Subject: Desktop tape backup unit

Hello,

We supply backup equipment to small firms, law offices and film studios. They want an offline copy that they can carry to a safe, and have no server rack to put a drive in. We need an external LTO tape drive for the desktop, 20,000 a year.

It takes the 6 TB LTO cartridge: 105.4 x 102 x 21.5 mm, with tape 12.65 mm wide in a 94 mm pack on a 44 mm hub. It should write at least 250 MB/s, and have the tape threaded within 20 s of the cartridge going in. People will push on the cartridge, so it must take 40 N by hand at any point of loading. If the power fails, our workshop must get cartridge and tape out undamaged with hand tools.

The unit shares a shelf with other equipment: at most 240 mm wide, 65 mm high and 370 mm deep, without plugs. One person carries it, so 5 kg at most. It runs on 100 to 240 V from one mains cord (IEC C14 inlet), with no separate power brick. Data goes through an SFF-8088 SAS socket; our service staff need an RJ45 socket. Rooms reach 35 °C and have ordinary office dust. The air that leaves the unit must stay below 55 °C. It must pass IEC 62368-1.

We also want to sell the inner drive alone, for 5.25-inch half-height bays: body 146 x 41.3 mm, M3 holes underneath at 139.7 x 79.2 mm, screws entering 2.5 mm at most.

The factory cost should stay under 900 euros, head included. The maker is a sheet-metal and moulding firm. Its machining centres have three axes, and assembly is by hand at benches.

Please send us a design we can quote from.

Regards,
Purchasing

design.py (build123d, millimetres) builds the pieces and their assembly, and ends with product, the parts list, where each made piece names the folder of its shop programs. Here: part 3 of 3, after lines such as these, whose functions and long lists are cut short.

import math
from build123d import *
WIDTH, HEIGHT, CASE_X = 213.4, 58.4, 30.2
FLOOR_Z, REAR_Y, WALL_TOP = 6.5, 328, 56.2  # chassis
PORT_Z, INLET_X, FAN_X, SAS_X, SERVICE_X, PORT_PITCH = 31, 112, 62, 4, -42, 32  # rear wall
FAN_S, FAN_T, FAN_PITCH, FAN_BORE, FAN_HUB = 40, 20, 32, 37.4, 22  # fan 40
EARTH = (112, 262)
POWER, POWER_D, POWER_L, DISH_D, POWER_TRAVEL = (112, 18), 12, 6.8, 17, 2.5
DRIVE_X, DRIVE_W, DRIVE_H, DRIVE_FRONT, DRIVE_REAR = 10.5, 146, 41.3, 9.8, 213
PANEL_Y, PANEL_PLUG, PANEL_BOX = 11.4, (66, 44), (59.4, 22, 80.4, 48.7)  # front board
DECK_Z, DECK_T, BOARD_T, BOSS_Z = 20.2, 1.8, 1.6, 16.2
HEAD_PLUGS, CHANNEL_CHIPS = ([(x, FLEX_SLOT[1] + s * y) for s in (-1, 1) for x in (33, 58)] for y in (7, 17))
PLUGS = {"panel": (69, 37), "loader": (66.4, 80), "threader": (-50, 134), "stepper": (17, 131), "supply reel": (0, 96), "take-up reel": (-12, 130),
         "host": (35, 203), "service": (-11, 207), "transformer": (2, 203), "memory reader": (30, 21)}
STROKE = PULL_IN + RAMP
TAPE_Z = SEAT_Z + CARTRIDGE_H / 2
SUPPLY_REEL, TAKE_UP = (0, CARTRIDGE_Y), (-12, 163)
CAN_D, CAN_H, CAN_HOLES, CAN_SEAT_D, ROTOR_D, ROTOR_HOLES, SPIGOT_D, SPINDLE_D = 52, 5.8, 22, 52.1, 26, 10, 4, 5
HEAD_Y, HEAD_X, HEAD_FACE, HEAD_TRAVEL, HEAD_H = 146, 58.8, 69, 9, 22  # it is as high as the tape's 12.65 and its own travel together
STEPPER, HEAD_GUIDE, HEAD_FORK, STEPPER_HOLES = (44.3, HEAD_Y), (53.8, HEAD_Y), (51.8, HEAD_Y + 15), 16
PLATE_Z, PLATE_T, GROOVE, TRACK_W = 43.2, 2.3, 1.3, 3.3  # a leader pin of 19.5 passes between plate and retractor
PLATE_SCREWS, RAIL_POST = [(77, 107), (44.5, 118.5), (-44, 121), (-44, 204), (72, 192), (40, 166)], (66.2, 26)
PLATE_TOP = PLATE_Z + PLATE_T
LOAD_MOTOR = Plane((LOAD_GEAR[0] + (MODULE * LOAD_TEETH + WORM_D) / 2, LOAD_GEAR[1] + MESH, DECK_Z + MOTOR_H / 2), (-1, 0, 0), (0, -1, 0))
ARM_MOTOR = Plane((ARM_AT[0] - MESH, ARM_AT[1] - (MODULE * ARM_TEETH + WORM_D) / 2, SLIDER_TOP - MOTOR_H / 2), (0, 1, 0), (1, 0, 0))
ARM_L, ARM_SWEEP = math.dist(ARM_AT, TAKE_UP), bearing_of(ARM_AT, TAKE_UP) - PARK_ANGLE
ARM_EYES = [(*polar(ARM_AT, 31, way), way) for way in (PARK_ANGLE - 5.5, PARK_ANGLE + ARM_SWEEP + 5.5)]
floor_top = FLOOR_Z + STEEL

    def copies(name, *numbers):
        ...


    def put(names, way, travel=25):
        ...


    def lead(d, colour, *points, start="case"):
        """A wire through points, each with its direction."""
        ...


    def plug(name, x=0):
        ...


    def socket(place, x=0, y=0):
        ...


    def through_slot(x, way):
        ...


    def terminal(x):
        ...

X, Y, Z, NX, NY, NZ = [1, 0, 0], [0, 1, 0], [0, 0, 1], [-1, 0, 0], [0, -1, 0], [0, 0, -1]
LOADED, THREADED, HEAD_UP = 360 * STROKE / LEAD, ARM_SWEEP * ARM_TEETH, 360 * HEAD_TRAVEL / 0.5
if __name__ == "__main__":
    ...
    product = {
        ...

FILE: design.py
        "cables": [
            lead(2.2, "brown", ((INLET_X + 7, REAR_Y - 31, PORT_Z + 3), NY), (terminal(14), NY)),
            lead(2.2, "blue", ((INLET_X - 7, REAR_Y - 31, PORT_Z + 3), NY), (terminal(7), NY)),
            lead(2.2, "green", ((INLET_X, REAR_Y - 31, PORT_Z + 7), NY), ((EARTH[0], EARTH[1] + 16, floor_top + 2.4), NY)),
            *[lead(1.8, colour, (terminal(x), Y), ((70 + x, 232 + x, 20), NX), ((PLUGS["host"][0] + x, DRIVE_REAR + 2, 18), NY), (plug("host", x), NY))
              for colour, x in (("yellow", -14.6), ("black", -10.8))],
            *[lead(1, colour, (terminal(x), Y), ((FAN_X + FAN_S / 2 - 0.3, REAR_Y - 3, PORT_Z + x / 2), NX)) for colour, x in (("red", -5), ("black", -8))],
            lead(4, "black", ((SAS_X, REAR_Y - 35, PORT_Z), NY), ((PLUGS["host"][0] + 12, DRIVE_REAR + 4, 18), NY), (plug("host", 12), NY)),
            lead(3, "grey", ((SERVICE_X, REAR_Y - 21, PORT_Z), NY), ((PLUGS["service"][0], DRIVE_REAR + 4, 18), NY), (plug("service"), NY)),
            *[lead(1, "white", ((PANEL_PLUG[0] + s, PANEL_Y + BOARD_T, PANEL_PLUG[1]), Y), ((70.7, RAIL_POST[1], 38 + s), Y), (plug("panel", s), NZ)) for s in (-1, 1)],
            *[lead(0.8, colour, ((LOAD_MOTOR * Pos(5, s, -26.8)).position, NX), (plug("loader", -s / 2), NZ)) for colour, s in (("red", 1), ("black", -1))],
            *[lead(0.8, colour, ((ARM_MOTOR * Pos(s * 5, 2, -26.8)).position, NX), ((-51.5, 131 + s, PLATE_TOP), NZ), (plug("threader", s / 2), NZ)) for colour, s in (("red", 1), ("black", -1))],
            *[lead(0.8, colour, ((x, y + s, PLATE_TOP + 0.8), NX), *[((a, b + s, PLATE_TOP + 0.8), NX) for a, b in bends], ((-51.5, 136 + s, PLATE_Z), NZ), (plug("threader", 2 + s), NZ))
              for (x, y, _), bends in zip(ARM_EYES, ([(40, 116), (-30, 116)], [(-20, 137)])) for colour, s in (("red", 0.4), ("black", -0.4))],
            *[lead(0.8, "orange", ((STEPPER[0] - 4.9, HEAD_Y + s, DECK_Z + 4), NX), *through_slot(32 - s, NX), (socket(PLUGS["stepper"], 0, s), NX)) for s in (-1, 1)],
            *[lead(0.8, "orange", ((HEAD_X, HEAD_Y - 5.5, TAPE_Z - HEAD_TRAVEL / 2 - k), [-1, -1, 0]), *through_slot(50 - 2 * k, way), (socket(place), way), start="head")
              for k, (place, way) in enumerate(zip(sorted(HEAD_PLUGS, reverse=True), (Y, NY, Y, NY)))],
            *[lead(0.8, "white", (socket((x, y), s, way * CAN_D / 2), [0, way, 0]), (socket(PLUGS[name], s), [0, way, 0]))
              for name, (x, y), way in (("supply reel", SUPPLY_REEL, 1), ("take-up reel", TAKE_UP, -1)) for s in (-1, 1)],
        ],
        "spec": {
            "size": [WIDTH, 332.7, HEIGHT], "grams": 4300, "volts": 230, "watts": 42,
            "mates": [["Mains inlet-1", "C14"], ["Service port-1", "RJ45 jack"], ["Chassis-1", "fan 40 seat"], ["SAS port-1", "SFF-8088"]],
            "air": {"in": NY, "watts": 42, "rise": 15},
            "work": [{"drive": "load", "by": "motor", "out": "slider", "travel": STROKE, "newtons": 15, "rated": 15},
                     {"drive": "thread", "by": "motor", "out": "arm", "travel": ARM_SWEEP, "newtons": 100, "rated": 15},
                     {"drive": "seek", "by": "motor", "out": "head", "travel": HEAD_TRAVEL, "newtons": 0.2, "rated": 0.8}],
        },
        "order": [
            {"group": "loader", "steps": [put("Tray-1", Z), put(copies("Clamp spring", 2), NY), put("Loader slider-1", Z, 40), put(copies("Cam pin", 2), NX), put(copies("Cam pin", 3, 4), X),
                                          {"put": ["Slider rail-1"], "path": [[0, 0, -3], [15, 0, 0]]}]},
            {"group": "threader", "steps": [
                put("Cam plate-1", Z), put(["Gear motor-2", "Gear motor shaft-2"], Z), put(copies("Motor screw", 3, 4), X, 6), {"put": ["Worm-2"], "path": [[7, 0, 0], [0, 0, 12]]},
                put("Worm set screw-2", NY, 8), put(copies("Arm sensor", 2), Z), put("Threader gear-1", Z), put("Threader arm-1", Z), put("Leader block-1", NZ), put("Threader pin-1", NZ, 30),
                put("Threader gear washer-1", Z), put("Threader gear screw-1", Z)]},
            {"group": "front", "steps": [
                put("Bezel-1", Y), put("Display window-1", NY), put("Ready light guide-1", Y), put("Eject button-1", Y),
                {"group": "sprung flap", "steps": [put("Flap-1", Y), put("Flap spring-1", X, 10)]}, put("@sprung flap", Y),
                {"group": "panel", "steps": [put("Front board-1", Y), put(["Eject switch-1", "Eject switch plunger-1"], NY)]}, put("@panel", Y), put(copies("Front board screw", 2), Y)]},
            {"group": "drive", "steps": [
                put("Deck-1", Z), put(copies("Guide pin", 6), Z),
                *[put([f"Reel motor-{n}", f"Reel motor rotor-{n}"], NZ) for n in (1, 2)], put(copies("Reel motor screw", 6), Z),
                {"group": "reel", "steps": [put("Take-up reel-1", Z), put("Reel flange-1", Z)]}, put("@reel", Z),
                put("Reel coupling-1", Z), put(copies("Hub screw", 6), Z), put("Coupling magnet-1", Z),
                *[put([f"Bearing inner ring-{n}", f"Bearing outer ring-{n}"], Z) for n in range(1, 5)], put(copies("Guide roller", 4), Z),
                *[put([f"Bearing inner ring-{n}", f"Bearing outer ring-{n}"], Z) for n in range(5, 9)], put(copies("Bearing spring", 4), Z),
                put(["Head stepper-1", "Head lead screw-1"], Z), put(copies("Stepper screw", 2), Z), put("Head spring-1", Z),
                {"group": "carriage", "steps": [put("Head carriage-1", Z), put("Tape head-1", X, 12)]}, put("@carriage", Z, 30),
                put("Retractor spring-1", Z), put("Retractor-1", Z), put("Push-on retainer-1", NZ),
                put(["Gear motor-1", "Gear motor shaft-1"], Z), put(copies("Motor screw", 2), NY, 6), put("Worm-1", NY, 12), put("Thrust pin-1", Z), put("Worm set screw-1", X, 8),
                put("Loader gear-1", Z), put("Loader gear washer-1", Z), put("Loader gear screw-1", Z), put("@threader", Z, 35), put(copies("Cam plate screw", 5), Z),
                put("@loader", Z, 40), put(["Rail screw-1", "Rail and plate screw-1"], Z),
                put("Thermal pad-1", NZ), {"group": "board", "steps": [put("Main board-1", Z), put("Controller chip-1", Z)]}, put("@board", NZ),
                put("Drive base-1", NZ), put(copies("Base screw", 6), NZ),
                {"group": "lid", "steps": [put("Drive lid-1", Z), put(copies("Glide strip", 2), NZ, 45)]}, put("@lid", Z, 45), put(copies("Lid screw", 4), Z), put("@front", NY)]},
            put("Chassis-1", Z), put("Earth stud-1", NZ), {"group": "frame", "steps": [put("Front frame-1", NY), put("Power button-1", Y)]}, put("@frame", NY), {"put": copies("Frame screw", 4), "path": [[0, 32, 0], [0, 0, 50]]},
            put("Mains inlet-1", Y, 40), put("Toothed washer-1", Z), put("Earth terminal-1", Z), put("Earth nut-1", Z),
            put(["Fan frame-1", "Fan rotor-1"], NY), put(copies("Fan screw", 4), Y), put(["SAS port-1", "Service port-1"], NY), put(copies("Port screw", 4), Y),
            {"put": ["@drive"], "path": [[0, 20, 0], [0, 0, 55]]}, {"put": ["Power supply-1", "Power switch stem-1"], "path": [[0, 35, 0], [0, 0, 55]]},
            put(copies("Mounting washer", 8), NZ), put(copies("Mounting screw", 4) + copies("Supply screw", 4), NZ), {"put": copies("Earth spring", 3), "path": [[0, 4.5, 0], [0, 0, 10]]},
            put("Cover-1", Y, 320), put(copies("Cover washer", 4), NZ), put(copies("Cover screw", 4), NZ), put(copies("Foot", 4), NZ), put("Badge-1", NY),
        ],
        "show": [{"move": {"power": POWER_TRAVEL}, "seconds": 0.3}, {"light": True, "move": {"power": POWER_TRAVEL - 1}, "seconds": 0.3}, {"move": {"flap": 90}, "seconds": 0.7},
                 {"move": {"load": 0.86 * LOADED}, "seconds": 1, "steady": True}, {"move": {"load": LOADED}, "seconds": 1, "steady": True},
                 {"move": {"thread": 0.1 * THREADED}, "seconds": 0.8, "steady": True}, {"move": {"thread": THREADED}, "seconds": 1.2, "steady": True},
                 {"move": {"seek": HEAD_UP / 2, "supply reel": 180, "take-up reel": 360, "fan": 1440}, "seconds": 1.5, "steady": True}],
    }
